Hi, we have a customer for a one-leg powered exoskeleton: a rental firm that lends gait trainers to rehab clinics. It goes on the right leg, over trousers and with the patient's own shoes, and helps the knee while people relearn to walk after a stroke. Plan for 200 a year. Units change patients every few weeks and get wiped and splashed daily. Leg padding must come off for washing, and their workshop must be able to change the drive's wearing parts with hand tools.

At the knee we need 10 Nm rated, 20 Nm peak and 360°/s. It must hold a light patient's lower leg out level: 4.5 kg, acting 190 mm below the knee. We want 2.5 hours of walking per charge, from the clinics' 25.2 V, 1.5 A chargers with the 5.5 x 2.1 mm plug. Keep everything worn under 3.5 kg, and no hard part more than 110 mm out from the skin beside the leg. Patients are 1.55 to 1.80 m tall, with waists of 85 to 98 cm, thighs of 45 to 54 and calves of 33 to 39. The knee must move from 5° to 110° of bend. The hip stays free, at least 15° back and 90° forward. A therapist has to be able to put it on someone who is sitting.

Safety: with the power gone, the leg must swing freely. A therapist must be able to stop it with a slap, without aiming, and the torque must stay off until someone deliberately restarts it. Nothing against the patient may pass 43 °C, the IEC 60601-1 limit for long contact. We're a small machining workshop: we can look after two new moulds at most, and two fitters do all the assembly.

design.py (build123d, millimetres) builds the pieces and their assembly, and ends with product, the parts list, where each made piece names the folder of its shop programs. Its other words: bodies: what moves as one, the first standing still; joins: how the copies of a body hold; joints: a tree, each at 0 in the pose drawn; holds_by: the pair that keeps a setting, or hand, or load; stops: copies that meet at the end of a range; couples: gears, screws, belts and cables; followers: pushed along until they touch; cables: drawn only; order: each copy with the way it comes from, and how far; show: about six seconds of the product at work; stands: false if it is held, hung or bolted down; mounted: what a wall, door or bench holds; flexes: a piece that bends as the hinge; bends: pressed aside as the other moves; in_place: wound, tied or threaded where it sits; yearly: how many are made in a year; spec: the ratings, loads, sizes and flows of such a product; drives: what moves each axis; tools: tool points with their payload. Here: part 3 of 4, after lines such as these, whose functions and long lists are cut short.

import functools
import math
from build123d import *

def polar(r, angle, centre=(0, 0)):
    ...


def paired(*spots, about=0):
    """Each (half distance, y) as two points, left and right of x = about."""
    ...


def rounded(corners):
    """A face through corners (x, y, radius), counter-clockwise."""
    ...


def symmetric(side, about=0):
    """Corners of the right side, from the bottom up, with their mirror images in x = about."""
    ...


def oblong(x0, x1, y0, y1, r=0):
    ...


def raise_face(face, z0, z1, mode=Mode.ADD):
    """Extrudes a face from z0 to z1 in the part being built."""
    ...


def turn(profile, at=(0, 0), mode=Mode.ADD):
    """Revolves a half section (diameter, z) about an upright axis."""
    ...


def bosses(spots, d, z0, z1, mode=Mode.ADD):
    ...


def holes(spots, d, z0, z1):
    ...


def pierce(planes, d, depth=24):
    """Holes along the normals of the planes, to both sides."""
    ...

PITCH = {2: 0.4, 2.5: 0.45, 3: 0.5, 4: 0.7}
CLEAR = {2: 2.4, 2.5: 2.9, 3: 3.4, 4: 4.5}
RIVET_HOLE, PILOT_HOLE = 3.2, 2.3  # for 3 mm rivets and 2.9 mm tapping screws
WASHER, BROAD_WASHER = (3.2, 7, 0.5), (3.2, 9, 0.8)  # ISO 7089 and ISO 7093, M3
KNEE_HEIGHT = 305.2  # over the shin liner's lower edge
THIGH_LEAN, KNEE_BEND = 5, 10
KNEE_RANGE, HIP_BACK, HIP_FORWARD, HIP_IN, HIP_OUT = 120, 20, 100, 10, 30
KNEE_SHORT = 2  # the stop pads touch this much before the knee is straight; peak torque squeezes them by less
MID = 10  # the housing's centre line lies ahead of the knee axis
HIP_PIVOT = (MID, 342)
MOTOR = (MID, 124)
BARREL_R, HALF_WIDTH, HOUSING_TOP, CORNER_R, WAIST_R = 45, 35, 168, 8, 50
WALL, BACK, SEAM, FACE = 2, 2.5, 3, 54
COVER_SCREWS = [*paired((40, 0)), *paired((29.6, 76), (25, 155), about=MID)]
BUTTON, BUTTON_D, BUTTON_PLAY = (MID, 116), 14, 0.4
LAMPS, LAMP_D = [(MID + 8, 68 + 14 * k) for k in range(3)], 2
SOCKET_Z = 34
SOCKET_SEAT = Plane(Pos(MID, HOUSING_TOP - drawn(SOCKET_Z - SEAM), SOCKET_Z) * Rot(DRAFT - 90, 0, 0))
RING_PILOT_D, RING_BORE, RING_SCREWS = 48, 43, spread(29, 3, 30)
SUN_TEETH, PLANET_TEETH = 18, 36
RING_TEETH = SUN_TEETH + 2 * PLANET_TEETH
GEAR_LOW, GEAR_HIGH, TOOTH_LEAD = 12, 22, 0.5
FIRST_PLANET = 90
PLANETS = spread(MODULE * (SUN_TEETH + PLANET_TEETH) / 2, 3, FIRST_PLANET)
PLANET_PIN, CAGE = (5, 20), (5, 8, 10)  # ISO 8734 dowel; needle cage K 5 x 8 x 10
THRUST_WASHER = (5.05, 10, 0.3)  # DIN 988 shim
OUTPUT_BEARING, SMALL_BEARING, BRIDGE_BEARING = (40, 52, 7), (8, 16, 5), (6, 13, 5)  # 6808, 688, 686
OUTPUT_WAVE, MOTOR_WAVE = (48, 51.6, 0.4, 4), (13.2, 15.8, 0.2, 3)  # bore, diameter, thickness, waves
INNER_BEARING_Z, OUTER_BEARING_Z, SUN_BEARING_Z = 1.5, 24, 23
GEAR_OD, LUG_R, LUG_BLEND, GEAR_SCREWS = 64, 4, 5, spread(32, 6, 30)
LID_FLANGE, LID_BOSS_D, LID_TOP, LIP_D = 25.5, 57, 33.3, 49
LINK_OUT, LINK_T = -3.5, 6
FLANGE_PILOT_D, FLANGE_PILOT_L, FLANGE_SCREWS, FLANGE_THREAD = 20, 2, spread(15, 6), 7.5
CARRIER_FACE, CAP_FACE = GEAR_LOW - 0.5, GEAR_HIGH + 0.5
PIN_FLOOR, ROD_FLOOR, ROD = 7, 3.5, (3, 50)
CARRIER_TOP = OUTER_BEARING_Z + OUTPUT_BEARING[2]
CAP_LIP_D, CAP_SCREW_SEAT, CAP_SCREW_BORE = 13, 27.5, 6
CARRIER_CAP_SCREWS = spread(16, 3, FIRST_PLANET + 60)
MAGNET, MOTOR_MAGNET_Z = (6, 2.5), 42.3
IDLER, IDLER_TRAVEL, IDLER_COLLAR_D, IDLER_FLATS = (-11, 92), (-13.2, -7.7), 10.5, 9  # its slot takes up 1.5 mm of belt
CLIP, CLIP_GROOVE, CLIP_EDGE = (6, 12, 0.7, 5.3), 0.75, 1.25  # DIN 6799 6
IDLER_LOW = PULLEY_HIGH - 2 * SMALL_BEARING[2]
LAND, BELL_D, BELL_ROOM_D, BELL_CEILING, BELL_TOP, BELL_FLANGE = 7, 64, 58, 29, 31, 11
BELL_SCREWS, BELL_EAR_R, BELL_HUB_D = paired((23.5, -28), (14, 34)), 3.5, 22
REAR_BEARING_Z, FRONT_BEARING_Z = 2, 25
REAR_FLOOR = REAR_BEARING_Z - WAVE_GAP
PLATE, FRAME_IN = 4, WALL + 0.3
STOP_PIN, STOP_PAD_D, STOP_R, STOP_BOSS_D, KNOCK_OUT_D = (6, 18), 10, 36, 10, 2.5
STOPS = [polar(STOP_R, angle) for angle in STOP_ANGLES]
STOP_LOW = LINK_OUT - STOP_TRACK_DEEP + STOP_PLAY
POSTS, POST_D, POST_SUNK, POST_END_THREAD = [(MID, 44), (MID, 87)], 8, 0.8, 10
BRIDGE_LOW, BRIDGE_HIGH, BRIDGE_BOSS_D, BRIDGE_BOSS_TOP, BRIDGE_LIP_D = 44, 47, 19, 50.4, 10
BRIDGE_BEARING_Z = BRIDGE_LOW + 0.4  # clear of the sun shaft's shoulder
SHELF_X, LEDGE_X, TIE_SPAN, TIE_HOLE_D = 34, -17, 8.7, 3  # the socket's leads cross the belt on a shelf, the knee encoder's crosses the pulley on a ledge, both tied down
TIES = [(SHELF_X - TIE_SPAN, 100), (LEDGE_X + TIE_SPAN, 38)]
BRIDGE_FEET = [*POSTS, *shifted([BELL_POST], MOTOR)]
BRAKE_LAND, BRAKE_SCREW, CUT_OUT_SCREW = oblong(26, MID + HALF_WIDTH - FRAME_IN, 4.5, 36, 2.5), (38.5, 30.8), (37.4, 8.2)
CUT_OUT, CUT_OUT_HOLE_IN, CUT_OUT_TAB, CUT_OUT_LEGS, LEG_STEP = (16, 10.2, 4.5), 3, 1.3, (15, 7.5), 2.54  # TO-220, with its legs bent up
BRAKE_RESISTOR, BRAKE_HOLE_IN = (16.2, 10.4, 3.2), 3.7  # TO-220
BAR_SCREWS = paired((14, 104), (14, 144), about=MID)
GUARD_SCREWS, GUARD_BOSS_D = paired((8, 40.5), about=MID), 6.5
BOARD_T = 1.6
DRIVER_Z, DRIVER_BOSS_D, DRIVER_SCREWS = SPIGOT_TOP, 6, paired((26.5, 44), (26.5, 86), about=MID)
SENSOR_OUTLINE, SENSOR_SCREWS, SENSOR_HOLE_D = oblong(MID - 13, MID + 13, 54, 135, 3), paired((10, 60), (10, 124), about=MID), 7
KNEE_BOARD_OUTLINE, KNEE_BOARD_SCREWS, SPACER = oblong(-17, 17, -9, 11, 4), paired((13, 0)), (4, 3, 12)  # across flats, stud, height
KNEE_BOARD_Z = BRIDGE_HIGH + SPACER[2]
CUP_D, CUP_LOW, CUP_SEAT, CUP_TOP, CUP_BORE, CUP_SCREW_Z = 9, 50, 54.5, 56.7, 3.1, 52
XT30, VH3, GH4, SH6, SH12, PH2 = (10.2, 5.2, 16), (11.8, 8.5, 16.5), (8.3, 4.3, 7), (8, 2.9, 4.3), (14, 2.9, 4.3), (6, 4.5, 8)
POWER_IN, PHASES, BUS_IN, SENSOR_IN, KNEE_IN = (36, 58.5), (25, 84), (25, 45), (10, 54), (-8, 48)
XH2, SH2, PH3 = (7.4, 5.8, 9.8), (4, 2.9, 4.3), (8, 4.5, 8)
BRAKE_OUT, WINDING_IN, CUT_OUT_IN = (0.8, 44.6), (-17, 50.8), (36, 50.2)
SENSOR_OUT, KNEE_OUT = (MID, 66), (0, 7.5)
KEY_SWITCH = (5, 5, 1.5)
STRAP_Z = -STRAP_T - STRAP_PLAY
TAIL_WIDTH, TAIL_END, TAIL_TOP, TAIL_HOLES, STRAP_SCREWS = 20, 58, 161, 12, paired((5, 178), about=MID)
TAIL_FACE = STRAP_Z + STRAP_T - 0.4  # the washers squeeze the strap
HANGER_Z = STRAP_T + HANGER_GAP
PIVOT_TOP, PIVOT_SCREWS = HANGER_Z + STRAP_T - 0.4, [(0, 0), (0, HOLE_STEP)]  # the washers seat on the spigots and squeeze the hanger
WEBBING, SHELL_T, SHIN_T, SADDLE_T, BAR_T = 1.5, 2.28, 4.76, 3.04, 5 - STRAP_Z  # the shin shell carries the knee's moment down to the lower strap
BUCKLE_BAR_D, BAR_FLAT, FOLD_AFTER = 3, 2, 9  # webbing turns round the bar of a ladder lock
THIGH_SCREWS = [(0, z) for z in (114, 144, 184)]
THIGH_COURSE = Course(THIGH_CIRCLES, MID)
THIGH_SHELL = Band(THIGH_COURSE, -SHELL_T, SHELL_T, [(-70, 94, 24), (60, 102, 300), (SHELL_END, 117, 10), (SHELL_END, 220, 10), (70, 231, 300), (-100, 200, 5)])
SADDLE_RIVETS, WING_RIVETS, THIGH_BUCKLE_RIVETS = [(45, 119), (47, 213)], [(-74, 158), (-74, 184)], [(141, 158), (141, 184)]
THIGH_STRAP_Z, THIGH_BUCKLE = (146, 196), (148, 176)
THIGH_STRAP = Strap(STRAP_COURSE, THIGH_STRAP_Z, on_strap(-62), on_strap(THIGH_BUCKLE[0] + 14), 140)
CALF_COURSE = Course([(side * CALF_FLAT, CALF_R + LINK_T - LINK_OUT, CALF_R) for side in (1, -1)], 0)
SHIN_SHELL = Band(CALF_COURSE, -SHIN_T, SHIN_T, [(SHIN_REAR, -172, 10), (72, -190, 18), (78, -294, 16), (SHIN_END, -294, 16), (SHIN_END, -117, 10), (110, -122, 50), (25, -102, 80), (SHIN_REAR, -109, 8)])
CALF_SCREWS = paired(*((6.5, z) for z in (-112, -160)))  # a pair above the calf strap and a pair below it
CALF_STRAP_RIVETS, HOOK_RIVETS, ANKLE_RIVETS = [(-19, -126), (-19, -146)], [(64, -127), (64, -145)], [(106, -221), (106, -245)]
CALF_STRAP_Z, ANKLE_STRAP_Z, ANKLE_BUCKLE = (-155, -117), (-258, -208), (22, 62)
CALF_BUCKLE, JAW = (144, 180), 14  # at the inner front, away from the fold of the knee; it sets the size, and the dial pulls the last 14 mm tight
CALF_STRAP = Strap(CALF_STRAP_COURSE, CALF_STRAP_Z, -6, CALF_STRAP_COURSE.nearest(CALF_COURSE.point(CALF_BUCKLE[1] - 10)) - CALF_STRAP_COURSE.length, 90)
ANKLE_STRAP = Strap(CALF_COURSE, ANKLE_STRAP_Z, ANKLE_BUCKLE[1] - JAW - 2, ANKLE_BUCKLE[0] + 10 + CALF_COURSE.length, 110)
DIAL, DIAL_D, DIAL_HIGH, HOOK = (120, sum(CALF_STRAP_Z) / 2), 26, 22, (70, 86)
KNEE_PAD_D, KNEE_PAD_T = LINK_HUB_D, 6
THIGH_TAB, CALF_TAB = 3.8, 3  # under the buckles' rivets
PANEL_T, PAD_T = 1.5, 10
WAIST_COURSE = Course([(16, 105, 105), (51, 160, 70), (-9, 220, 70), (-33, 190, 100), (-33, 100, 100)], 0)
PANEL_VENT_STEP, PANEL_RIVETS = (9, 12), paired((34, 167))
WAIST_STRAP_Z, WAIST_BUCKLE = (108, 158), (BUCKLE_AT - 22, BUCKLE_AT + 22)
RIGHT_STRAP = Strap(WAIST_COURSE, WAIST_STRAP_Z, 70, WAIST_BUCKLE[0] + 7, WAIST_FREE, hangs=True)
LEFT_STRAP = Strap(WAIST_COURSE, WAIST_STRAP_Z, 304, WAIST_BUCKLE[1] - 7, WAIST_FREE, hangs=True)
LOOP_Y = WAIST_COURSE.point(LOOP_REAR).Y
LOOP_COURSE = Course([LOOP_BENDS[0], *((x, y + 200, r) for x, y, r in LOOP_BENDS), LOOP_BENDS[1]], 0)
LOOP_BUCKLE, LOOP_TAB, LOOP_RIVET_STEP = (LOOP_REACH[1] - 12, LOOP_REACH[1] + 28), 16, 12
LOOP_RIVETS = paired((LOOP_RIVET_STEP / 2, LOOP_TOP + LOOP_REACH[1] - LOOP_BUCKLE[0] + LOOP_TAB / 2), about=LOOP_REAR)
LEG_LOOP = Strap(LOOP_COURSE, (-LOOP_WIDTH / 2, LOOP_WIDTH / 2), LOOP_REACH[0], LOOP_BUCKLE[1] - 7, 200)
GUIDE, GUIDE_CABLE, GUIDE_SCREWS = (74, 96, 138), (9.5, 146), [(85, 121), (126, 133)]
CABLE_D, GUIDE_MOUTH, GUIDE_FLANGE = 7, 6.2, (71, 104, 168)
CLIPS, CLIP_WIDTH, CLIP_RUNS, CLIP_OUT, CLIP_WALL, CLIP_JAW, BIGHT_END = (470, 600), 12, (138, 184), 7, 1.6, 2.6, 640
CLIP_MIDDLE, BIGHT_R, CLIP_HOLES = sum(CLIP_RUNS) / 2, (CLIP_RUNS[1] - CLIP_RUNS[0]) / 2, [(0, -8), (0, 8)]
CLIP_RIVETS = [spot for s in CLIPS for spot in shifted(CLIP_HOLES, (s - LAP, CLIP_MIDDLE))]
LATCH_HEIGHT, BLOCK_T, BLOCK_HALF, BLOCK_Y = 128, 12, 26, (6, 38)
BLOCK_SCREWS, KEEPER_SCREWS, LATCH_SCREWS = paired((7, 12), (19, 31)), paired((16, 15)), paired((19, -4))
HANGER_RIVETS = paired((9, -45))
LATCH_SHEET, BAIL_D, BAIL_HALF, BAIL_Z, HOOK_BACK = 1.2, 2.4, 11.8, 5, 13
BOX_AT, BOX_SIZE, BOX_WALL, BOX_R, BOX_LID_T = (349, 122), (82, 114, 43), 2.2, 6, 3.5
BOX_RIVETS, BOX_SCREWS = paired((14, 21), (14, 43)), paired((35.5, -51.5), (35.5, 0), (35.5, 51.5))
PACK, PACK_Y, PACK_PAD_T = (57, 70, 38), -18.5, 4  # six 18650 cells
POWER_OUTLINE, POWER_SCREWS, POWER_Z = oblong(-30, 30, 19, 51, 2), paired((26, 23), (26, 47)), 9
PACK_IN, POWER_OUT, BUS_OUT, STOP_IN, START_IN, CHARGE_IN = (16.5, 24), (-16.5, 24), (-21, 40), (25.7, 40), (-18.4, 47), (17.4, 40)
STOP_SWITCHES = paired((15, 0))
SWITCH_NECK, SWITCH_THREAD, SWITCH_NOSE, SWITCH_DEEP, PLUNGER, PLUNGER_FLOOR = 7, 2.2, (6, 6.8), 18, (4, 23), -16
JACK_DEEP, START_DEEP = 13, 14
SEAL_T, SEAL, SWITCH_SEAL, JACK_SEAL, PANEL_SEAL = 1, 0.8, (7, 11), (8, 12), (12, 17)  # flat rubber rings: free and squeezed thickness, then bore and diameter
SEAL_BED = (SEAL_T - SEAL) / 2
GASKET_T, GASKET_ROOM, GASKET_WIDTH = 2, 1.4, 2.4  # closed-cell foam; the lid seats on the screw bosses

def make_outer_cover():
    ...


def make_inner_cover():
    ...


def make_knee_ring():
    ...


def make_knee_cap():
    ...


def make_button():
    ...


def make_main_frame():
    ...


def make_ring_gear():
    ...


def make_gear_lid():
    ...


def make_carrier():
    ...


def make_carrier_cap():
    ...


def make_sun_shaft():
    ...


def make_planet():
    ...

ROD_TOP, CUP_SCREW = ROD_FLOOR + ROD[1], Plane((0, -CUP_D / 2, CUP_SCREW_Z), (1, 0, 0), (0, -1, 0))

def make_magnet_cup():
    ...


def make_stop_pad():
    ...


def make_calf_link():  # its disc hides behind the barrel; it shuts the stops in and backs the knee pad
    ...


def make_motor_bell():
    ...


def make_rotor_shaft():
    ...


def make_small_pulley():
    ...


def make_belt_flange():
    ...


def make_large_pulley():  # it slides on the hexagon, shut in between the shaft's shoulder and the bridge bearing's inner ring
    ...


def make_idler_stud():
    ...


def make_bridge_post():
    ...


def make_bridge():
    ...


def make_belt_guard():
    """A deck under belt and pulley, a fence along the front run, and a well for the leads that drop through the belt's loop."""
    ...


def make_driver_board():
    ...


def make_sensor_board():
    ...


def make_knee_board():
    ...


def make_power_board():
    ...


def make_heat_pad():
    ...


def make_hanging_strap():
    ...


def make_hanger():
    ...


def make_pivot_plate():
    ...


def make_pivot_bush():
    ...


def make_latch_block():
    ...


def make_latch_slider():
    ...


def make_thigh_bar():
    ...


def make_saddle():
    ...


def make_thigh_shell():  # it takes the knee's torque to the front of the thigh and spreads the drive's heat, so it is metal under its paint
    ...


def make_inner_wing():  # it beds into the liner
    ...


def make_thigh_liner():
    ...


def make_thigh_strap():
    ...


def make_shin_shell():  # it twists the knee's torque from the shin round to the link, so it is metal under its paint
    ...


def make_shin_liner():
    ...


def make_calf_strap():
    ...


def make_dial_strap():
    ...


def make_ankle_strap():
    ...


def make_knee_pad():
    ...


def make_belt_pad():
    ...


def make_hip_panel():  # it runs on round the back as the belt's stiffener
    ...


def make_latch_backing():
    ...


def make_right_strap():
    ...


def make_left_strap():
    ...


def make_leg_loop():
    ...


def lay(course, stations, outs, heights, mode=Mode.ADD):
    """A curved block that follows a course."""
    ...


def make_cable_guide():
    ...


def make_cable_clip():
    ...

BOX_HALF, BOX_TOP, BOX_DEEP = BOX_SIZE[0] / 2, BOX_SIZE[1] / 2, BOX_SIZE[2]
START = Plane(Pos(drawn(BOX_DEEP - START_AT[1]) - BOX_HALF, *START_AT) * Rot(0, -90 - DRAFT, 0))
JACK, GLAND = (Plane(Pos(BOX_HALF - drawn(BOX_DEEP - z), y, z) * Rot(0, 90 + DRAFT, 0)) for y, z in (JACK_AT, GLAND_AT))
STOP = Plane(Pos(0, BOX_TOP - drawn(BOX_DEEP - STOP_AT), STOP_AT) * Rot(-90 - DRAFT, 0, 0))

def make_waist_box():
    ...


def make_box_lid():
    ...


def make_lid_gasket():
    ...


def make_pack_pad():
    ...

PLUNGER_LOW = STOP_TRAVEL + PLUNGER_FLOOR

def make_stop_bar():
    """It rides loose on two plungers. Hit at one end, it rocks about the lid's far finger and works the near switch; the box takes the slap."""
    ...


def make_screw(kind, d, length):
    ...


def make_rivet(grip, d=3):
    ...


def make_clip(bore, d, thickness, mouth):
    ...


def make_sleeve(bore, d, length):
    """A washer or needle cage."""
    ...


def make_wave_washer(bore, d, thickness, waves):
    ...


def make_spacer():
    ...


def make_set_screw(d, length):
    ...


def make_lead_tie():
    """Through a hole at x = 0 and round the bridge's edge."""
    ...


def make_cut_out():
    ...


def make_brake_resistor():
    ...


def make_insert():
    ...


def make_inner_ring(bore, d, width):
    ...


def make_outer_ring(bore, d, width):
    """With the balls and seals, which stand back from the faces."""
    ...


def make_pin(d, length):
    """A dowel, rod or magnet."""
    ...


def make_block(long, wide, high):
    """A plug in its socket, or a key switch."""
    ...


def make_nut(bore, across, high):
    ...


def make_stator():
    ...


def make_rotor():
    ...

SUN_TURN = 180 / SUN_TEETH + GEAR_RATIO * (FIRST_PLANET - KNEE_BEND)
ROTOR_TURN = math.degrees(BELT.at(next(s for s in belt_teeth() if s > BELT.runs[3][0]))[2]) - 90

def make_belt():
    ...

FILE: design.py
def make_light_pipe():
    with BuildPart() as pipe:
        turn([(0, FACE - 4), (LAMP_D, FACE - 4), (LAMP_D, FACE), (LAMP_D + 0.8, FACE), (LAMP_D, FACE + 0.5), (0, FACE + 0.5)])
    return pipe.part


def make_socket():
    with BuildPart() as socket:
        turn([(0, -7), (12, -7), (12, 0), (15, 0), (15, 1.5), (12, 1.5), (12, 7.5), (9, 7.5), (9, -1), (0, -1)])
    return socket.part


PLUG_AXIS, PLUG_REACH = 10.5, 38


def make_elbow_plug():
    with BuildPart() as plug:
        turn([(0, 1.5), (16, 1.5), (16, 16), (13, 18), (10, 18), (9.6, 17.4), (8.4, 17.4), (8, 18), (0, 18)])  # with the seam of its cap
        barrel = [(0, 0), (12, 0), (13, 9), (17, 11), (17, 22), (16, 22.5), (17, 23), (17, 33), (12, PLUG_REACH), (0, PLUG_REACH)]
        revolve(Face(Wire.make_polygon([(d / 2, -y, PLUG_AXIS) for d, y in barrel])), Axis((0, 0, PLUG_AXIS), (0, 1, 0)))
        with Locations(Plane((0, -28, PLUG_AXIS), z_dir=(0, 1, 0))), PolarLocations(8.5, 14):  # ribbed grip
            Box(1.2, 1.4, 9, mode=Mode.SUBTRACT)
        turn([(8.8, 1.5), (12, 1.5), (12, 9), (8.8, 9)], mode=Mode.SUBTRACT)  # coupling nut, M12 x 1
    return plug.part


def make_gland():
    with BuildPart() as gland:
        turn([(CABLE_D, -7), (12, -7), (12, 0), (17.5, 0), (17.5, 1), (12, 1), (12, 6), (16, 6), (16, 15), (12, 19), (CABLE_D, 19)])
        add(make_nut(12, 15, 3.5))
    return gland.part


def make_jack():
    with BuildPart() as jack:
        turn([(0, -JACK_DEEP), (10, -JACK_DEEP), (10, -5), (12, -5), (12, -BOX_WALL - SEAL), (8, -BOX_WALL - SEAL), (8, 3), (5.6, 3), (5.6, -7), (2, -7), (2, 1), (0, 1)])
    return jack.part


def make_jack_cap():
    with BuildPart() as cap:
        turn([(0, 2), (3, 2), (3, -1), (5.3, -1), (5.7, -0.5), (5.7, 3), (11, 3), (11, 4), (10, 4.5), (0, 4.5)])
    return cap.part


def make_start_button():
    with BuildPart() as button:
        turn([(0, -START_DEEP), (12, -START_DEEP), (12, 0), (PANEL_SEAL[1], 0), (PANEL_SEAL[1], 0.8), (12.5, 1.5), (9, 1.5), (9, 0.5), (8.4, 0.5), (8.4, 1.2), (0, 1.2)])
    return button.part


def make_stop_switch():
    with BuildPart() as switch:
        turn([(0, -BOX_WALL - SWITCH_DEEP), (11, -BOX_WALL - SWITCH_DEEP), (11, -BOX_WALL - SEAL), (SWITCH_NECK, -BOX_WALL - SEAL), (SWITCH_NECK, SWITCH_THREAD),
              (SWITCH_NOSE[0], SWITCH_THREAD), SWITCH_NOSE, (PLUNGER[0] + 0.1, SWITCH_NOSE[1]), (PLUNGER[0] + 0.1, PLUNGER_FLOOR), (0, PLUNGER_FLOOR)])
    return switch.part


def make_pack():
    with BuildPart() as pack:
        Box(*PACK, align=(Align.CENTER, Align.CENTER, Align.MIN))
        fillet(pack.edges().filter_by(Axis.Y), 9)
    return pack.part


def make_keeper():
    with BuildPart() as keeper:
        raise_face(rounded(oblong(-23, 23, 8, 22, 6.9)), 0, LATCH_SHEET)
        over = BAIL_Z + BAIL_D / 2 + 0.2
        hook = rounded([(8, LATCH_SHEET, 0), (HOOK_BACK, LATCH_SHEET, 0), (HOOK_BACK, over, 0), (HOOK_BACK + 4, over, 0), (HOOK_BACK + 4, over + LATCH_SHEET, 1), (8, over + LATCH_SHEET, 3)])
        extrude(Plane.YZ * hook, BAIL_HALF - 2, both=True)
        holes(KEEPER_SCREWS, CLEAR[3], 0, LATCH_SHEET)
    return keeper.part


def make_toggle_latch():
    cross, foot, coils = HOOK_BACK + BAIL_D / 2, -26, 9
    spring = [(0, foot), (4.6, foot), (4.6, foot + 2), *((d, foot + 2.5 + 2 * k + rise) for k in range(coils) for d, rise in ((3, 0), (4.4, 0.6), (4.4, 1.4))), (3, foot + 2.5 + 2 * coils),
              (BAIL_D, foot + 3 + 2 * coils), (BAIL_D, cross), (0, cross)]
    with BuildPart() as latch:
        raise_face(rounded(symmetric([(17, -34, 3), (17, -15, 3), (24.5, -8, 4), (24.5, 2, 4)])), 0, LATCH_SHEET)
        for x, _ in paired((BAIL_HALF + 1, 0)):  # slots in the base
            raise_face(rounded(oblong(x - 1.8, x + 1.8, -31, -12, 1)), 0, LATCH_SHEET, Mode.SUBTRACT)
        for x, _ in paired((8.4, 0)):  # cheeks
            raise_face(rounded(oblong(x - LATCH_SHEET / 2, x + LATCH_SHEET / 2, -28, 1)), LATCH_SHEET, 8)
        raise_face(rounded(symmetric([(7.5, -42, 7), (7.5, -29, 0.5), (9.5, -28, 0.5), (9.5, 3, 1)])), 8, 8 + LATCH_SHEET)  # lever and its tongue
        for x, _ in paired((BAIL_HALF, 0)):  # the bail's legs, each in its spring
            revolve(Face(Wire.make_polygon([(x + d / 2, y, BAIL_Z) for d, y in spring])), Axis((x, 0, BAIL_Z), (0, 1, 0)))
        for y, d, long in ((cross, BAIL_D + 0.1, 2 * BAIL_HALF + BAIL_D + 0.4), (-2.5, 4, 2 * BAIL_HALF + 5)):  # the bail's bar and the lever's cross pin
            with Locations(Plane((0, y + (d - BAIL_D) / 2, BAIL_Z), z_dir=(1, 0, 0))):
                Cylinder(d / 2, long)
        holes(LATCH_SCREWS, CLEAR[3], 0, LATCH_SHEET)
    return latch.part


def buckle(course, stations, heights, high, *straps):
    """A contoured frame with a lever in its face. Each strap turns round a bar, and its own pull jams the free end under the frame's lip."""
    (start, end), (low, top) = stations, heights
    lay(course, stations, (0, high), (low - 4, top + 4))
    lay(course, (start - 1, end + 1), (-1, high - 3), heights, Mode.SUBTRACT)
    lay(course, (start + 4, end - 4), (high - 1.5, high + 1), (low + 1, top - 1), Mode.SUBTRACT)
    lay(course, (start + 6, end - 10), (high - 1.5, high + 1), (low + 6, top - 6))
    bosses([strap.bar for strap in straps], BUCKLE_BAR_D, low, top)


def make_thigh_buckle():
    with BuildPart() as piece:
        buckle(THIGH_COURSE, THIGH_BUCKLE, THIGH_STRAP_Z, 9, THIGH_STRAP)
        lay(THIGH_COURSE, (THIGH_BUCKLE[0] - 14, THIGH_BUCKLE[0] + 3), (0, THIGH_TAB), THIGH_STRAP_Z)
        lay(THIGH_COURSE, (THIGH_BUCKLE[0] + 18, THIGH_BUCKLE[1] - 2), (2.5, 6), (THIGH_STRAP_Z[0] - 4, THIGH_STRAP_Z[1] + 4), Mode.SUBTRACT)  # an eye in each cheek
        pierce(THIGH_SHELL.planes(THIGH_BUCKLE_RIVETS), RIVET_HOLE, 16)
    return piece.part


def make_calf_buckle():
    with BuildPart() as piece:
        buckle(CALF_COURSE, CALF_BUCKLE, CALF_STRAP_Z, 9, CALF_STRAP)
        lay(CALF_COURSE, (CALF_BUCKLE[0], CALF_BUCKLE[0] + JAW), (WEBBING, 7), CALF_STRAP_Z)  # the jaw that holds the dial's strap
    return piece.part


def make_ankle_buckle():
    with BuildPart() as piece:
        buckle(CALF_COURSE, ANKLE_BUCKLE, ANKLE_STRAP_Z, 9, ANKLE_STRAP)
        lay(CALF_COURSE, (ANKLE_BUCKLE[1] - JAW, ANKLE_BUCKLE[1]), (WEBBING, 7), ANKLE_STRAP_Z)  # the jaw that holds the strap's short end
        with BuildSketch(CALF_COURSE.plane(sum(ANKLE_BUCKLE) / 2 - 2, sum(ANKLE_STRAP_Z) / 2, 8.5)):
            SlotOverall(26, 12, rotation=90)
        extrude(amount=3, mode=Mode.SUBTRACT)
    return piece.part


def clasp(course, stations, heights, high):
    """The shut halves of a side-release buckle, with a release tab in each edge."""
    middle, (low, top) = sum(stations) / 2, heights
    lay(course, (middle - 8, middle + 8), (0, high - 2), heights)
    for edge in (low - 4, top + 4):
        lay(course, (middle - 7, middle + 7), (-1, high + 1), (edge - 2.5, edge + 2.5), Mode.SUBTRACT)
        lay(course, (middle - 5, middle + 5), (2, high - 2), (max(edge - 2.5, low - 4), min(edge + 2.5, top + 4)))


def make_waist_buckle():
    with BuildPart() as piece:
        buckle(WAIST_COURSE, WAIST_BUCKLE, WAIST_STRAP_Z, 11, RIGHT_STRAP, LEFT_STRAP)
        clasp(WAIST_COURSE, WAIST_BUCKLE, WAIST_STRAP_Z, 11)
    return piece.part


def make_loop_buckle():
    with BuildPart() as piece:
        buckle(LOOP_COURSE, LOOP_BUCKLE, LEG_LOOP.heights, 9, LEG_LOOP)
        clasp(LOOP_COURSE, LOOP_BUCKLE, LEG_LOOP.heights, 9)
        lay(LOOP_COURSE, (LOOP_BUCKLE[0] - LOOP_TAB, LOOP_BUCKLE[0] + 3), (0, BOX_WALL), LEG_LOOP.heights)
        pierce([LOOP_COURSE.plane(LOOP_BUCKLE[0] - LOOP_TAB / 2, side * LOOP_RIVET_STEP / 2) for side in (-1, 1)], RIVET_HOLE)
    return piece.part


def make_lace_hook():
    (low, top) = CALF_STRAP_Z
    with BuildPart() as piece:
        lay(CALF_COURSE, (HOOK[0] - 12, HOOK[1]), (0, CALF_TAB), CALF_STRAP_Z)
        lay(CALF_COURSE, HOOK, (CALF_TAB, 9), CALF_STRAP_Z)
        lay(CALF_COURSE, (HOOK[0] + 5, HOOK[0] + 8), (6.5, 10), CALF_STRAP_Z, Mode.SUBTRACT)
        for s in (HOOK[0] + 1, HOOK[0] + 11):  # ribs
            lay(CALF_COURSE, (s, s + 2.5), (9, 10.2), (low + 3, top - 3))
        pierce(SHIN_SHELL.planes(HOOK_RIVETS), RIVET_HOLE)
    return piece.part


def make_dial():
    seat = CALF_COURSE.plane(*DIAL)
    with BuildPart() as dial:
        lay(CALF_COURSE, (DIAL[0] - 17, DIAL[0] + 17), (WEBBING, 5), (DIAL[1] - 17, DIAL[1] + 17))
        with Locations(seat.offset(3)):
            Cylinder(DIAL_D / 2 - 2, 9, align=(Align.CENTER, Align.CENTER, Align.MIN))
        with BuildSketch(seat.offset(12)):
            Circle(DIAL_D / 2)
            with PolarLocations(DIAL_D / 2 + 0.5, 16):
                Circle(1.4, mode=Mode.SUBTRACT)
        extrude(amount=DIAL_HIGH - 12)
        with Locations(seat.offset(DIAL_HIGH - 3) * Pos(0, 20)):  # release tab
            Box(5, 18, 2.5)
    return dial.part


# ================================================================== where things stand
THIGH_UP = Pos(0, 0, KNEE_HEIGHT) * Rot(0, -THIGH_LEAN, 0)
CALF_UP = THIGH_UP * Rot(0, KNEE_BEND, 0)
THIGH, CALF = THIGH_UP * Rot(90, 0, 0), CALF_UP * Rot(90, 0, 0)
HIP = Pos((THIGH * Pos(*HIP_PIVOT, STRAP_Z)).position) * Rot(90, 0, 0)
WAIST = Pos(HIP.position)
LATCH = WAIST * WAIST_COURSE.plane(0, LATCH_HEIGHT).location
BOX = WAIST * WAIST_COURSE.plane(*BOX_AT).location
SUN, ROTOR = THIGH * Rot(0, 0, SUN_TURN), THIGH * Pos(MOTOR) * Rot(0, 0, ROTOR_TURN)
SOCKET = THIGH * SOCKET_SEAT.location
DRIVER, SENSOR, KNEE_BOARD, POWER = THIGH * Pos(0, 0, DRIVER_Z), THIGH * Pos(0, 0, BRIDGE_HIGH), THIGH * Pos(0, 0, KNEE_BOARD_Z), BOX * Pos(0, 0, POWER_Z)
LOOP, STOP_SEAT = WAIST * Pos(0, LOOP_Y, 0) * Rot(90, 0, 0), BOX * STOP.location
FLIP = Rot(180, 0, 0)
BOW = 0.1  # a flat head stands off a hollow face by this much


def places(frame, spots, z, then=Location()):
    return [frame * Pos(x, y, z) * then for x, y in spots]


def around(frame, course, spots, out, then=Location()):
    return [frame * course.plane(s, z, out).location * then for s, z in spots]


def planet_place(k):
    angle = FIRST_PLANET - KNEE_BEND + 120 * k
    return CALF * Pos(PLANETS[k]) * Rot(0, 0, KNEE_BEND + angle * (1 - RING_TEETH / PLANET_TEETH))


IDLER_BEARINGS = [THIGH * Pos(*IDLER, z) for z in (IDLER_LOW, IDLER_LOW + SMALL_BEARING[2])]
OUTPUT_BEARINGS = [THIGH * Pos(0, 0, z) for z in (INNER_BEARING_Z, OUTER_BEARING_Z)]
MOTOR_BEARINGS = [THIGH * Pos(*MOTOR, z) for z in (REAR_BEARING_Z, FRONT_BEARING_Z)]
STRAP_GRIP, WING_GRIP, SADDLE_GRIP, TAB_GRIP, BOX_GRIP, HANGER_GRIP, PANEL_GRIP, LAP_GRIP = 6.7, 4.3, 5.4, 7.85, 3.7, 7.8, 3.05, 7.65
ANKLE_HEADS, CALF_HEADS = around(CALF_UP, CALF_COURSE, ANKLE_RIVETS, STRAP_GRIP - SHIN_T - BOW / 2), around(CALF_UP, CALF_COURSE, CALF_STRAP_RIVETS, 0)
STRAP_WASHERS = [*around(THIGH_UP, THIGH_COURSE, WING_RIVETS, -WING_GRIP), *(p * Pos(0, 0, -WASHER[2]) for p in ANKLE_HEADS), *(p * Pos(0, 0, -STRAP_GRIP) for p in CALF_HEADS)]

if __name__ == "__main__":
    planet, post, stop_pad, light_pipe, spacer = make_planet(), make_bridge_post(), make_stop_pad(), make_light_pipe(), make_spacer()
    stop_switch, lead_tie, cable_clip = make_stop_switch(), make_lead_tie(), make_cable_clip()
    assembly = Compound(children=[
        WAIST * make_belt_pad(),  # Belt pad-1
        WAIST * make_hip_panel(),  # Hip panel-1
        WAIST * make_latch_backing(),  # Latch backing-1
        *[p * make_rivet(PANEL_GRIP) for p in around(WAIST, WAIST_COURSE, PANEL_RIVETS, 0)],  # Panel rivet
        WAIST * make_right_strap(),  # Right waist strap-1
        WAIST * make_left_strap(),  # Left waist strap-1
        WAIST * make_waist_buckle(),  # Waist buckle-1
        LOOP * make_leg_loop(),  # Leg loop-1
        LOOP * make_loop_buckle(),  # Loop buckle-1
        *[p * make_rivet(BOX_GRIP) for p in around(WAIST, WAIST_COURSE, LOOP_RIVETS, BOX_WALL)],  # Loop rivet
        WAIST * make_cable_guide(),  # Cable guide-1
        *[p * make_screw("TAPPING", 2.9, 9.5) for p in around(WAIST, WAIST_COURSE, GUIDE_SCREWS, -PANEL_T - BOW / 2, FLIP)],  # Guide screw
        *[p * cable_clip for p in around(WAIST, WAIST_COURSE, [(s, CLIP_MIDDLE) for s in CLIPS], 0)],  # Cable clip
        *[p * make_rivet(BOX_GRIP) for p in around(WAIST, WAIST_COURSE, CLIP_RIVETS, BOX_WALL)],  # Clip rivet
        LATCH * make_latch_block(),  # Latch block-1
        *[p * make_screw("TAPPING", 2.9, 9.5) for p in places(LATCH, BLOCK_SCREWS, -2 * PANEL_T, FLIP)],  # Block screw
        LATCH * make_latch_slider(),  # Latch slider-1
        LATCH * Pos(0, 0, BLOCK_T) * make_keeper(),  # Latch keeper-1
        LATCH * Pos(0, 0, BLOCK_T) * make_toggle_latch(),  # Toggle latch-1
        *[p * make_screw("TAPPING", 2.9, 9.5) for p in places(LATCH, KEEPER_SCREWS + LATCH_SCREWS, BLOCK_T + LATCH_SHEET)],  # Latch screw
        *[p * make_rivet(HANGER_GRIP) for p in places(LATCH, HANGER_RIVETS, BLOCK_T)],  # Hanger rivet
        *[p * make_sleeve(*WASHER) for p in places(LATCH, HANGER_RIVETS, BLOCK_T - HANGER_GRIP)],  # Hanger washer
        BOX * make_waist_box(),  # Waist box-1
        *[p * make_rivet(BOX_GRIP) for p in places(BOX, BOX_RIVETS, BOX_WALL)],  # Box rivet
        BOX * make_box_lid(),  # Box lid-1
        BOX * Pos(0, 0, BOX_DEEP + GASKET_ROOM - GASKET_T) * make_lid_gasket(),  # Lid gasket-1
        *[p * make_sleeve(*WASHER) for p in places(BOX, BOX_SCREWS, BOX_DEEP + BOX_LID_T)],  # Lid washer
        *[p * make_screw("TAPPING", 2.9, 13) for p in places(BOX, BOX_SCREWS, BOX_DEEP + BOX_LID_T + WASHER[2])],  # Box screw
        BOX * Pos(0, PACK_Y, BOX_WALL) * make_pack(),  # Battery pack-1
        BOX * make_pack_pad(),  # Pack pad-1
        POWER * make_power_board(),  # Power board-1
        *[p * make_screw("TAPPING", 2.2, 6.5) for p in places(POWER, POWER_SCREWS, BOARD_T)],  # Power board screw
        POWER * Pos(*PACK_IN, BOARD_T) * make_block(*XT30),  # Pack plug-1
        POWER * Pos(*POWER_OUT, BOARD_T) * make_block(*XT30),  # Supply plug-1
        POWER * Pos(*BUS_OUT, BOARD_T) * make_block(*GH4),  # Waist bus plug-1
        POWER * Pos(*STOP_IN, BOARD_T) * make_block(*PH2),  # Stop plug-1
        POWER * Pos(*START_IN, BOARD_T) * make_block(*SH2),  # Start plug-1
        POWER * Pos(*CHARGE_IN, BOARD_T) * make_block(*PH3),  # Charging plug-1
        BOX * GLAND.location * Pos(0, 0, SEAL) * make_gland(),  # Cable gland-1
        BOX * GLAND.location * Pos(0, 0, -BOX_WALL - 3) * make_nut(12, 15, 3),  # Gland nut-1
        BOX * JACK.location * make_jack(),  # Charging jack-1
        BOX * JACK.location * make_nut(8, 10, 2),  # Jack nut-1
        BOX * JACK.location * make_jack_cap(),  # Jack cap-1
        BOX * START.location * Pos(0, 0, SEAL) * make_start_button(),  # Start button-1
        BOX * START.location * Pos(0, 0, -BOX_WALL - 3) * make_nut(12, 14, 3),  # Start nut-1
        *[p * stop_switch for p in places(STOP_SEAT, STOP_SWITCHES, 0)],  # Stop switch
        *[p * make_nut(SWITCH_NECK, 9, 2) for p in places(STOP_SEAT, STOP_SWITCHES, 0)],  # Switch nut
        *[p * make_pin(*PLUNGER) for p in places(STOP_SEAT, STOP_SWITCHES, PLUNGER_LOW)],  # Stop plunger
        STOP_SEAT * make_stop_bar(),  # Stop bar-1
        *[BOX * wall.location * Pos(0, 0, -SEAL_BED) * make_sleeve(*PANEL_SEAL, SEAL_T) for wall in (GLAND, START)],  # Panel seal
        BOX * JACK.location * Pos(0, 0, -BOX_WALL - SEAL - SEAL_BED) * make_sleeve(*JACK_SEAL, SEAL_T),  # Jack seal-1
        *[p * make_sleeve(*SWITCH_SEAL, SEAL_T) for p in places(STOP_SEAT, STOP_SWITCHES, -BOX_WALL - SEAL - SEAL_BED)],  # Switch seal
        HIP * Pos(0, 0, HANGER_Z) * make_hanger(),  # Hanger-1
        HIP * make_pivot_plate(),  # Pivot plate-1
        *[p * make_sleeve(*BROAD_WASHER) for p in places(HIP, PIVOT_SCREWS, PIVOT_TOP)],  # Pivot washer
        *[p * make_screw("ISO7380", 3, 8) for p in places(HIP, PIVOT_SCREWS, PIVOT_TOP + BROAD_WASHER[2])],  # Pivot screw
        THIGH * Pos(*HIP_PIVOT, STRAP_Z) * make_pivot_bush(),  # Pivot bush-1
        THIGH * Pos(MID, 0, STRAP_Z) * make_hanging_strap(),  # Hanging strap-1
        THIGH * make_main_frame(),  # Main frame-1
        THIGH * make_outer_cover(),  # Outer cover-1
        THIGH * make_inner_cover(),  # Inner cover-1
        *[p * make_insert() for p in places(THIGH, COVER_SCREWS, PLATE, FLIP)],  # Cover insert
        *[p * make_screw("ISO10642", 3, 10) for p in places(THIGH, COVER_SCREWS, -BACK, FLIP)],  # Cover screw
        THIGH * make_knee_ring(),  # Knee ring-1
        *[p * make_screw("TAPPING", 2.9, 9.5) for p in places(THIGH, RING_SCREWS, FACE - WALL, FLIP)],  # Knee ring screw
        THIGH * make_knee_cap(),  # Knee cap-1
        THIGH * Pos(BUTTON) * make_button(),  # Button-1
        *[p * light_pipe for p in places(THIGH, LAMPS, 0)],  # Light pipe
        SOCKET * make_socket(),  # Cable socket-1
        SOCKET * Pos(0, 0, -WALL - 3) * make_nut(12, 14, 3),  # Socket nut-1
        SOCKET * make_elbow_plug(),  # Elbow plug-1
        *[p * make_pin(*STOP_PIN) for p in places(THIGH, STOPS, STOP_LOW)],  # Stop pin
        *[p * stop_pad for p in places(THIGH, STOPS, 0)],  # Stop pad
        *[p * make_outer_ring(*OUTPUT_BEARING) for p in OUTPUT_BEARINGS],  # Output bearing outer ring
        *[p * make_inner_ring(*OUTPUT_BEARING) for p in OUTPUT_BEARINGS],  # Output bearing inner ring
        THIGH * Pos(0, 0, CARRIER_TOP) * make_wave_washer(*OUTPUT_WAVE),  # Output wave washer-1
        THIGH * make_ring_gear(),  # Ring gear-1
        THIGH * make_gear_lid(),  # Gear lid-1
        *[p * make_screw("ISO4762", 3, 20) for p in places(THIGH, GEAR_SCREWS, LID_FLANGE)],  # Gear screw
        CALF * make_carrier(),  # Carrier-1
        CALF * make_carrier_cap(),  # Carrier cap-1
        *[p * make_screw("ISO4762", 3, 12) for p in places(CALF, CARRIER_CAP_SCREWS, CAP_SCREW_SEAT)],  # Carrier screw
        *[p * make_pin(*PLANET_PIN) for p in places(CALF, PLANETS, PIN_FLOOR)],  # Planet pin
        *[p * make_sleeve(*THRUST_WASHER) for z in (CARRIER_FACE, CAP_FACE - THRUST_WASHER[2]) for p in places(CALF, PLANETS, z)],  # Thrust washer
        *[p * make_sleeve(*CAGE) for p in places(CALF, PLANETS, GEAR_LOW)],  # Needle cage
        *[planet_place(k) * planet for k in range(3)],  # Planet
        SUN * make_sun_shaft(),  # Sun shaft-1
        THIGH * Pos(0, 0, SUN_BEARING_Z) * make_outer_ring(*SMALL_BEARING),  # Sun bearing outer ring-1
        THIGH * Pos(0, 0, SUN_BEARING_Z) * make_inner_ring(*SMALL_BEARING),  # Sun bearing inner ring-1
        SUN * make_large_pulley(),  # Large pulley-1
        CALF * Pos(0, 0, ROD_FLOOR) * make_pin(*ROD),  # Encoder rod-1
        CALF * make_magnet_cup(),  # Magnet cup-1
        CALF * CUP_SCREW.location * make_set_screw(2, 3),  # Cup screw-1
        *[p * make_pin(*MAGNET) for p in (CALF * Pos(0, 0, CUP_SEAT), ROTOR * Pos(0, 0, MOTOR_MAGNET_Z))],  # Encoder magnet
        THIGH * Pos(MOTOR) * make_motor_bell(),  # Motor bell-1
        *[p * make_screw("ISO4762", 3, 8) for p in places(THIGH * Pos(MOTOR), BELL_SCREWS, BELL_FLANGE)],  # Bell screw
        THIGH * Pos(MOTOR) * make_stator(),  # Stator-1
        ROTOR * make_rotor(),  # Rotor-1
        ROTOR * make_rotor_shaft(),  # Rotor shaft-1
        *[p * make_outer_ring(*SMALL_BEARING) for p in MOTOR_BEARINGS],  # Motor bearing outer ring
        *[p * make_inner_ring(*SMALL_BEARING) for p in MOTOR_BEARINGS],  # Motor bearing inner ring
        THIGH * Pos(*MOTOR, REAR_FLOOR) * make_wave_washer(*MOTOR_WAVE),  # Motor wave washer-1
        ROTOR * make_small_pulley(),  # Small pulley-1
        ROTOR * make_belt_flange(),  # Belt flange-1
        THIGH * make_belt(),  # Toothed belt-1
        THIGH * Pos(IDLER) * make_idler_stud(),  # Idler stud-1
        *[p * make_outer_ring(*SMALL_BEARING) for p in IDLER_BEARINGS],  # Idler bearing outer ring
        *[p * make_inner_ring(*SMALL_BEARING) for p in IDLER_BEARINGS],  # Idler bearing inner ring
        THIGH * Pos(*IDLER, IDLER_LOW - CLIP[2]) * make_clip(*CLIP),  # Idler clip-1
        *[p * post for p in places(THIGH, POSTS, 0)],  # Bridge post
        *[p * make_screw("ISO10642", 3, 10) for p in places(THIGH, POSTS, 0, FLIP)],  # Post screw
        THIGH * make_bridge(),  # Bridge-1

        *[p * make_screw("ISO7380", 3, 8) for p in places(THIGH, [*BRIDGE_FEET, IDLER], BRIDGE_HIGH)],  # Bridge screw
        THIGH * Pos(0, 0, BRIDGE_BEARING_Z) * make_outer_ring(*BRIDGE_BEARING),  # Bridge bearing outer ring-1
        THIGH * Pos(0, 0, BRIDGE_BEARING_Z) * make_inner_ring(*BRIDGE_BEARING),  # Bridge bearing inner ring-1
        *[THIGH * Pos(at) * Rot(0, 0, 180 * k) * Rot(90, 0, 0) * lead_tie for k, at in enumerate(TIES)],  # Lead tie
        THIGH * make_belt_guard(),  # Belt guard-1
        *[p * make_screw("TAPPING", 2.9, 9.5) for p in places(THIGH, GUARD_SCREWS, BRIDGE_HIGH)],  # Guard screw
        THIGH * Pos(*BRAKE_SCREW, LAND) * make_brake_resistor(),  # Brake resistor-1
        THIGH * Pos(*BRAKE_SCREW, LAND + BRAKE_RESISTOR[2]) * make_screw("ISO4762", 3, 8),  # Resistor screw-1
        THIGH * Pos(*CUT_OUT_SCREW, LAND) * make_cut_out(),  # Thermal cut-out-1
        THIGH * Pos(*CUT_OUT_SCREW, LAND + CUT_OUT_TAB) * make_screw("ISO4762", 3, 8),  # Cut-out screw-1
        THIGH * make_heat_pad(),  # Heat pad-1
        DRIVER * make_driver_board(),  # Driver board-1
        *[p * make_screw("ISO4762", 2.5, 8) for p in places(DRIVER, DRIVER_SCREWS, BOARD_T)],  # Driver board screw
        DRIVER * Pos(*POWER_IN, BOARD_T) * Rot(0, 0, 90) * make_block(*XT30),  # Power plug-1
        DRIVER * Pos(*PHASES, BOARD_T) * make_block(*VH3),  # Motor plug-1
        DRIVER * Pos(*BUS_IN, BOARD_T) * make_block(*GH4),  # Bus plug-1
        DRIVER * Pos(*SENSOR_IN, BOARD_T) * make_block(*SH12),  # Sensor plug-1
        DRIVER * Pos(*KNEE_IN, BOARD_T) * make_block(*SH6),  # Encoder plug-1
        DRIVER * Pos(*BRAKE_OUT, BOARD_T) * Rot(0, 0, 90) * make_block(*XH2),  # Brake plug-1
        DRIVER * Pos(*WINDING_IN, BOARD_T) * make_block(*SH2),  # Thermistor plug-1
        DRIVER * Pos(*CUT_OUT_IN, BOARD_T) * make_block(*SH2),  # Cut-out plug-1
        SENSOR * make_sensor_board(),  # Sensor board-1
        *[p * make_screw("ISO4762", 2, 4) for p in places(SENSOR, SENSOR_SCREWS, BOARD_T)],  # Sensor board screw
        SENSOR * Pos(SENSOR_OUT) * FLIP * Rot(0, 0, 90) * make_block(*SH12),  # Sensor board plug-1
        SENSOR * Pos(*BUTTON, BOARD_T) * make_block(*KEY_SWITCH),  # Key switch-1
        *[p * spacer for p in places(SENSOR, KNEE_BOARD_SCREWS, 0)],  # Board spacer
        KNEE_BOARD * make_knee_board(),  # Knee encoder board-1
        *[p * make_screw("ISO4762", 2, 4) for p in places(KNEE_BOARD, KNEE_BOARD_SCREWS, BOARD_T)],  # Knee board screw
        KNEE_BOARD * Pos(KNEE_OUT) * FLIP * make_block(*SH6),  # Knee board plug-1
        THIGH * make_thigh_bar(),  # Thigh bar-1
        *[p * make_screw("ISO10642", 4, 14) for p in places(THIGH, BAR_SCREWS, -BAR_T, FLIP)],  # Bar screw
        *[p * make_sleeve(*BROAD_WASHER) for p in places(THIGH, STRAP_SCREWS, TAIL_FACE)],  # Tail washer
        *[p * make_screw("ISO7380", 3, 8) for p in places(THIGH, STRAP_SCREWS, TAIL_FACE + BROAD_WASHER[2])],  # Strap screw
        THIGH_UP * make_saddle(),  # Cuff saddle-1
        THIGH_UP * make_thigh_shell(),  # Thigh shell-1
        *[p * make_screw("ISO7380", 4, 10) for p in around(THIGH_UP, THIGH_COURSE, THIGH_SCREWS, -SHELL_T, FLIP)],  # Thigh shell screw
        *[p * make_rivet(SADDLE_GRIP) for p in around(THIGH_UP, THIGH_COURSE, SADDLE_RIVETS, SADDLE_T)],  # Saddle rivet
        THIGH_UP * make_thigh_liner(),  # Thigh liner-1
        THIGH_UP * make_inner_wing(),  # Inner wing-1
        THIGH_UP * make_thigh_strap(),  # Thigh strap-1
        THIGH_UP * make_thigh_buckle(),  # Thigh buckle-1
        *[p * make_rivet(WING_GRIP) for p in around(THIGH_UP, THIGH_COURSE, WING_RIVETS, 0)],  # Wing rivet
        *[p * make_rivet(STRAP_GRIP) for p in ANKLE_HEADS + CALF_HEADS],  # Strap rivet
        *[p * make_sleeve(*WASHER) for p in STRAP_WASHERS],  # Strap washer
        *[p * make_rivet(LAP_GRIP) for p in around(THIGH_UP, THIGH_COURSE, THIGH_BUCKLE_RIVETS, THIGH_TAB)],  # Buckle rivet
        *[p * make_rivet(TAB_GRIP) for p in around(CALF_UP, CALF_COURSE, HOOK_RIVETS, CALF_TAB)],  # Hook rivet
        CALF * make_calf_link(),  # Calf link-1
        *[p * make_screw("ISO10642", 4, 12) for p in places(CALF, FLANGE_SCREWS, LINK_OUT - LINK_T, FLIP)],  # Flange screw
        CALF * Pos(0, 0, LINK_OUT - LINK_T - KNEE_PAD_T) * make_knee_pad(),  # Knee pad-1
        CALF_UP * make_shin_shell(),  # Shin shell-1
        *[p * make_screw("ISO7380", 4, 10) for p in around(CALF_UP, CALF_COURSE, CALF_SCREWS, -SHIN_T, FLIP)],  # Shin shell screw
        CALF_UP * make_shin_liner(),  # Shin liner-1
        CALF_UP * make_calf_strap(),  # Calf strap-1
        CALF_UP * make_calf_buckle(),  # Calf buckle-1
        CALF_UP * make_dial_strap(),  # Dial strap-1
        CALF_UP * make_dial(),  # Tightening dial-1
        CALF_UP * make_lace_hook(),  # Lace hook-1
        CALF_UP * make_ankle_strap(),  # Lower calf strap-1
        CALF_UP * make_ankle_buckle(),  # Lower calf buckle-1
    ])


# ================================================================== product
def copies(name, count=1, first=1):
    return [f"{name}-{k}" for k in range(first, first + count)]


def ones(*names):
    return [f"{name}-1" for name in names]


def spot(frame, *point):
    return list((frame * Pos(*point)).position)


def way(frame, *direction):
    return list((frame * Pos(*direction)).position - frame.position)


def put(names, direction=None, travel=60):
    names = [names] if isinstance(names, str) else names
    return {"put": names, "from": direction, "travel": travel} if direction else {"put": names}


def wrapped(name):
    """Webbing and pads are bent into place by hand"""
    return {"put": [name], "in_place": "wound"}


def radial(name, first, frame, course, spots, side=1):
    """A step for each copy that goes in square to a curved wall."""
    return [put(f"{name}-{first + k}", way(frame * course.plane(s, z).location, 0, 0, side), 20) for k, (s, z) in enumerate(spots)]


def bearing(name, k=1):
    return [f"{name} bearing outer ring-{k}", f"{name} bearing inner ring-{k}"]


def made(material, finish, *names, **more):
    return {name: {"folder": name.lower().replace(" ", "_"), "material": material, "finish": finish, **more} for name in names}


def bought(what, finish, grams, *names, **more):
    return {name: {"bought": what, "finish": finish, "grams": grams, **more} for name in names}


def standard(what, *names, **more):
    return {name: {"bought": what, **more} for name in names}


def thread(male, d, pitch, z0, z1):
    return [{"male": male, "d": d, "pitch": pitch, "from": [0, 0, z0], "to": [0, 0, z1]}]


def cable(d, finish, first, last, *stretches):
    """A lead through (body, frame, points); first and last are its directions at the plugs."""
    points = [(body, Vector(spot(frame, *p))) for body, frame, run in stretches for p in run]
    ways = [Vector(first), *((b[1] - a[1]).normalized() + (c[1] - b[1]).normalized() for a, b, c in zip(points, points[1:], points[2:])), Vector(last)]
    return {"d": d, "finish": finish, "through": [[body, list(p), list(w.normalized())] for (body, p), w in zip(points, ways)]}


def from_socket(k):
    """One of three leads side by side: a loop above the motor that lets the cover lift off, then along the shelf, under the tie, and down outside the belt's fence."""
    x = TIES[0][0] + 4.5 + 2.2 * k
    return [(MID, HOUSING_TOP - 7, SOCKET_Z + 2.2 * k), (5 - 0.8 * k, 152, 36 + 2.2 * k), (9, 144, 36 + 2.2 * k), (18, 147, 36 + 2.2 * k), (x - 4, 146 + k, 39 + k), (x - 0.5, 139, SHELF_TOP - 1),
            (x, 130, SHELF_TOP), (x, TIES[0][1], SHELF_TOP), (x, 80, SHELF_TOP), (x, 68 + 6 * k, SHELF_TOP), (SHELF_X + 0.5, 60 + 7 * k, SHELF_TOP + 0.3), (SHELF_X + 3.5, 57 + 7 * k, 42)]


def bight():
    """The spare cable: back along the clips' lower jaws, round a half turn, and forward along the upper ones."""
    run = [CLIPS[0] - CLIP_WIDTH / 2, *range(CLIPS[0] + CLIP_WIDTH, BIGHT_END - 10, 24)]
    low, high = ([(s, z) for s in run] for z in CLIP_RUNS)
    return [(s, CLIP_OUT, z) for s, z in low + [polar(BIGHT_R, angle, (BIGHT_END, CLIP_MIDDLE)) for angle in range(-90, 91, 30)] + high[::-1]]


def on_course(course, *points):
    return [tuple(course.point(s, out, z)) for s, out, z in points]


OUT, IN, UP, DOWN = [0, -1, 0], [0, 1, 0], [0, 0, 1], [0, 0, -1]
SOCKET_OUT, BOX_OUT = way(SOCKET, 0, 0, 1), way(BOX, 0, 0, 1)
SOCKET_IN, BOX_IN = way(SOCKET, 0, 0, -1), way(BOX, 0, 0, -1)
GLAND_OUT, GLAND_IN, JACK_OUT, JACK_IN, START_OUT, START_INWARD, STOP_UP, STOP_DOWN = (way(BOX * wall.location, 0, 0, side) for wall in (GLAND, JACK, START, STOP) for side in (1, -1))
DRIVER_TOP, POWER_TOP = DRIVER_Z + BOARD_T, POWER_Z + BOARD_T
BLACK_METAL, MOTOR_KIT = "#222326 anodised", "frameless permanent-magnet motor 60 x 21, 24 V 120 W, 0.5 Nm rated, 1.5 Nm peak, with a thermistor in its winding"
STOP_SWITCH, TOGGLE = "sealed momentary push switch, IP67, 7 mm bush, sprung steel plunger, 30 V 2 A, opens when pressed 1 mm", "stainless toggle latch 49 x 58 with its keeper"
DRIVER_PLUGS = ones("Power plug", "Motor plug", "Bus plug", "Sensor plug", "Encoder plug", "Brake plug", "Thermistor plug", "Cut-out plug")
POWER_PLUGS = ones("Pack plug", "Supply plug", "Waist bus plug", "Stop plug", "Start plug", "Charging plug")
KNEE_ENDS = [KNEE_SHORT - KNEE_BEND, KNEE_SHORT + KNEE_RANGE - KNEE_BEND]
SHELF_TOP, SWITCH_END = BRIDGE_HIGH + 1.1, BOX_TOP - BOX_WALL - SWITCH_DEEP

product = {
    "name": "Powered knee exoskeleton for gait training",
    "yearly": 200,
    "pieces": {
        **made("ABS", "#f1f0e6 plastic", "Outer cover"),
        **made("PA12", "#26272a plastic", "Inner cover", "Latch block", "Latch slider", "Cable guide", "Cable clip", "Belt guard"),
        **made("PA12", "#47474d plastic", "Knee ring"),
        **made("ABS", "#55585a plastic", "Waist box"),
        **made("PA12", "#2e3032 paint", "Box lid"),
        **made("PA12", "#b0202c paint", "Stop bar"),
        **made("aluminium 6061-T6", "#d5dad6 paint", "Knee cap"),
        **made("acetal (POM)", "#a5a39f plastic", "Button"),
        **made("acetal (POM)", "black plastic", "Pivot bush"),
        **made("aluminium 6061-T6", BLACK_METAL, "Main frame", "Thigh bar", "Pivot plate"),
        **made("aluminium 6061-T6", "aluminium", "Gear lid", "Motor bell", "Bridge", "Bridge post", "Magnet cup", "Belt flange"),
        **made("aluminium 7075-T6", "aluminium", "Carrier", "Carrier cap", "Large pulley", "Small pulley"),
        **made("aluminium 7075-T6", BLACK_METAL, "Calf link"),
        **made("aluminium 5052-H32", BLACK_METAL, "Cuff saddle"),
        **made("case-hardening steel 16MnCr5", "blackened steel", "Sun shaft", "Planet"),
        **made("alloy steel 42CrMo4", "blackened steel", "Ring gear"),
        **made("stainless steel 303", "stainless steel", "Rotor shaft", "Idler stud"),
        **made("TPU", "#c9892b plastic", "Stop pad"),
        **made("silicone", "#8fa3b8 rubber", "Heat pad"),
        **made("FR4", "green", "Driver board", "Sensor board", "Knee encoder board", "Power board"),
        **made("fabric", "#2c2e32 rubber", "Hanging strap", "Hanger"),  # flat belting: polyester plies faced with polyurethane, which the leg unit stretches by under 1 mm
        **made("aluminium 5052-H32", "#3c3f44 paint", "Thigh shell"),
        **made("aluminium 7075-T6", "#2d2c33 paint", "Shin shell"),
        **made("PP", "#2b2c30 plastic", "Hip panel", "Latch backing", flexible=True),
        **made("PP", "#3c3f44 plastic", "Inner wing", flexible=True),
        **made("foam", "#17181b fabric", "Belt pad", "Thigh liner", "Shin liner", "Knee pad", "Pack pad"),
        **made("foam", "black rubber", "Lid gasket"),
        **made("fabric", "#1c1d20 fabric", "Right waist strap", "Left waist strap", "Leg loop", "Thigh strap", "Calf strap", "Dial strap", "Lower calf strap"),
        **bought(MOTOR_KIT, "copper", 140, "Stator"),
        **bought(MOTOR_KIT, "steel", 55, "Rotor"),
        **bought("ball bearing 6808-2RS, 40 x 52 x 7", "steel", 21, "Output bearing outer ring"),
        **bought("ball bearing 6808-2RS, 40 x 52 x 7", "steel", 12, "Output bearing inner ring"),
        **standard("BEARING 688", *(f"{place} bearing {ring} ring" for place in ("Sun", "Motor", "Idler") for ring in ("outer", "inner"))),
        **standard("BEARING 686", "Bridge bearing outer ring", "Bridge bearing inner ring"),
        **bought("needle cage K 5 x 8 x 10", "steel", 1, "Needle cage"),
        **bought("hardened dowel pin ISO 8734 5 x 20", "steel", 3, "Planet pin"),
        **bought("hardened dowel pin ISO 8734 6 x 18", "steel", 4, "Stop pin"),
        **bought("wave spring washer 48 x 51.6 x 0.4, free height 2", "steel", 0.9, "Output wave washer", flexible=True),
        **bought("wave spring washer 13.2 x 15.8 x 0.2, free height 1.4", "steel", 0.1, "Motor wave washer", flexible=True),
        **bought("steel shim washer DIN 988 5 x 10 x 0.3", "steel", 0.14, "Thrust washer"),
        **standard("ISO2338 3x50", "Encoder rod"),
        **standard("MAGNET 6x2.5", "Encoder magnet"),  # magnetised across its diameter
        **bought("toothed belt GT3 390-3MGT-9", "black rubber", 9, "Toothed belt", material="rubber"),
        **bought("hexagon standoff M2 x 12, male and female", "brass", 1.2, "Board spacer", threads=thread(True, 2, PITCH[2], 0, -SPACER[1]) + thread(False, 2, PITCH[2], SPACER[2], SPACER[2] - 5)),
        **bought("nylon cable tie 2.5 mm", "black plastic", 0.2, "Lead tie", material="PA6"),
        **bought("thick-film power resistor 10 ohm 50 W, TO-220, insulated", "black plastic", 2, "Brake resistor"),
        **bought("bimetal thermostat, TO-220, insulated, gold contacts 48 V 0.5 A, opens at 50 C", "black plastic", 2, "Thermal cut-out"),
        **bought("flanged light pipe 2 mm", "#9fb0b5 plastic", 0.1, "Light pipe", material="PC"),
        **bought("tactile key switch 5 x 5 x 1.5, 12 V 50 mA", "steel", 0.1, "Key switch"),
        **bought("XT30 plug and socket, 15 A", "yellow plastic", 2, "Power plug", "Pack plug", "Supply plug"),
        **bought("JST VH plug and socket, 3 ways, 10 A", "white plastic", 2, "Motor plug"),
        **bought("JST GH plug and socket, 4 ways", "white plastic", 0.4, "Bus plug", "Waist bus plug"),
        **bought("JST SH plug and socket, 12 ways", "white plastic", 0.3, "Sensor plug", "Sensor board plug"),
        **bought("JST SH plug and socket, 6 ways", "white plastic", 0.2, "Encoder plug", "Knee board plug"),
        **bought("JST PH plug and socket, 2 ways", "white plastic", 0.4, "Stop plug"),
        **bought("JST PH plug and socket, 3 ways, 2 A", "white plastic", 0.5, "Charging plug"),
        **bought("JST XH plug and socket, 2 ways, 3 A", "white plastic", 0.6, "Brake plug"),
        **bought("JST SH plug and socket, 2 ways", "white plastic", 0.1, "Start plug", "Thermistor plug", "Cut-out plug"),
        **bought("M12 Y-coded hybrid panel socket, 4 x 6 A paired to 2 x 12 A, and 4 signal contacts", "black plastic", 8, "Cable socket", threads=thread(True, 12, 1, 0, -7) + thread(True, 12, 1, 1.5, 7.5)),
        **bought("M12 Y-coded hybrid elbow plug, 4 x 6 A paired to 2 x 12 A, and 4 signal contacts", "#202124 plastic", 22, "Elbow plug", threads=thread(False, 12, 1, 1.5, 9)),
        **bought("cable gland M12 x 1.5 for 4 to 7 mm, IP68", "black plastic", 4, "Cable gland", threads=thread(True, 12, 1.5, 0, -7)),
        **bought("panel nut M12 x 1.5", "brass", 2, "Gland nut", threads=thread(False, 12, 1.5, 0, 3)),
        **bought("panel nut M12 x 1", "brass", 1.5, "Socket nut", "Start nut", threads=thread(False, 12, 1, 0, 3)),
        **bought("sealed DC panel socket 5.5 x 2.1, IP67, 30 V 3 A, with a contact that the plug opens", "chrome", 4, "Charging jack", threads=thread(True, 8, 0.75, -BOX_WALL - SEAL, 3)),
        **bought("flush momentary push button M12, IP67, 30 V 2 A", "black plastic", 5, "Start button", threads=thread(True, 12, 1, 0, -9)),
        **bought("panel nut M8 x 0.75", "chrome", 0.6, "Jack nut", threads=thread(False, 8, 0.75, 0, 2)),
        **bought(STOP_SWITCH, "black plastic", 4, "Stop switch", threads=thread(True, SWITCH_NECK, 0.75, -BOX_WALL - SEAL, SWITCH_THREAD)),
        **bought(STOP_SWITCH, "steel", 2, "Stop plunger"),
        **bought("panel nut M7 x 0.75", "chrome", 0.4, "Switch nut", threads=thread(False, 7, 0.75, 0, 2)),
        **bought("flat EPDM sealing washer 7 x 11 x 1", "black rubber", 0.1, "Switch seal", material="rubber EPDM"),
        **bought("flat EPDM sealing washer 8 x 12 x 1", "black rubber", 0.1, "Jack seal", material="rubber EPDM"),
        **bought("flat EPDM sealing washer 12 x 17 x 1", "black rubber", 0.1, "Panel seal", material="rubber EPDM"),
        **bought("rubber dust cap for a 5.5 mm DC socket", "black rubber", 0.3, "Jack cap", material="silicone"),
        **bought("lithium battery pack 6S1P 18650, 21.6 V 3.5 Ah, 15 A, with protection board and thermistor", "blue plastic", 320, "Battery pack"),
        **bought(TOGGLE, "stainless steel", 26, "Toggle latch"),
        **bought(TOGGLE, "stainless steel", 8, "Latch keeper"),
        **bought("cam-lock clip buckle for 50 mm webbing, with tab", "black plastic", 12, "Thigh buckle"),
        **bought("cam-lock clip buckle for 50 mm webbing", "#2c2d30 plastic", 12, "Lower calf buckle"),
        **bought("cam-lock clip buckle for 38 mm webbing", "black plastic", 8, "Calf buckle"),
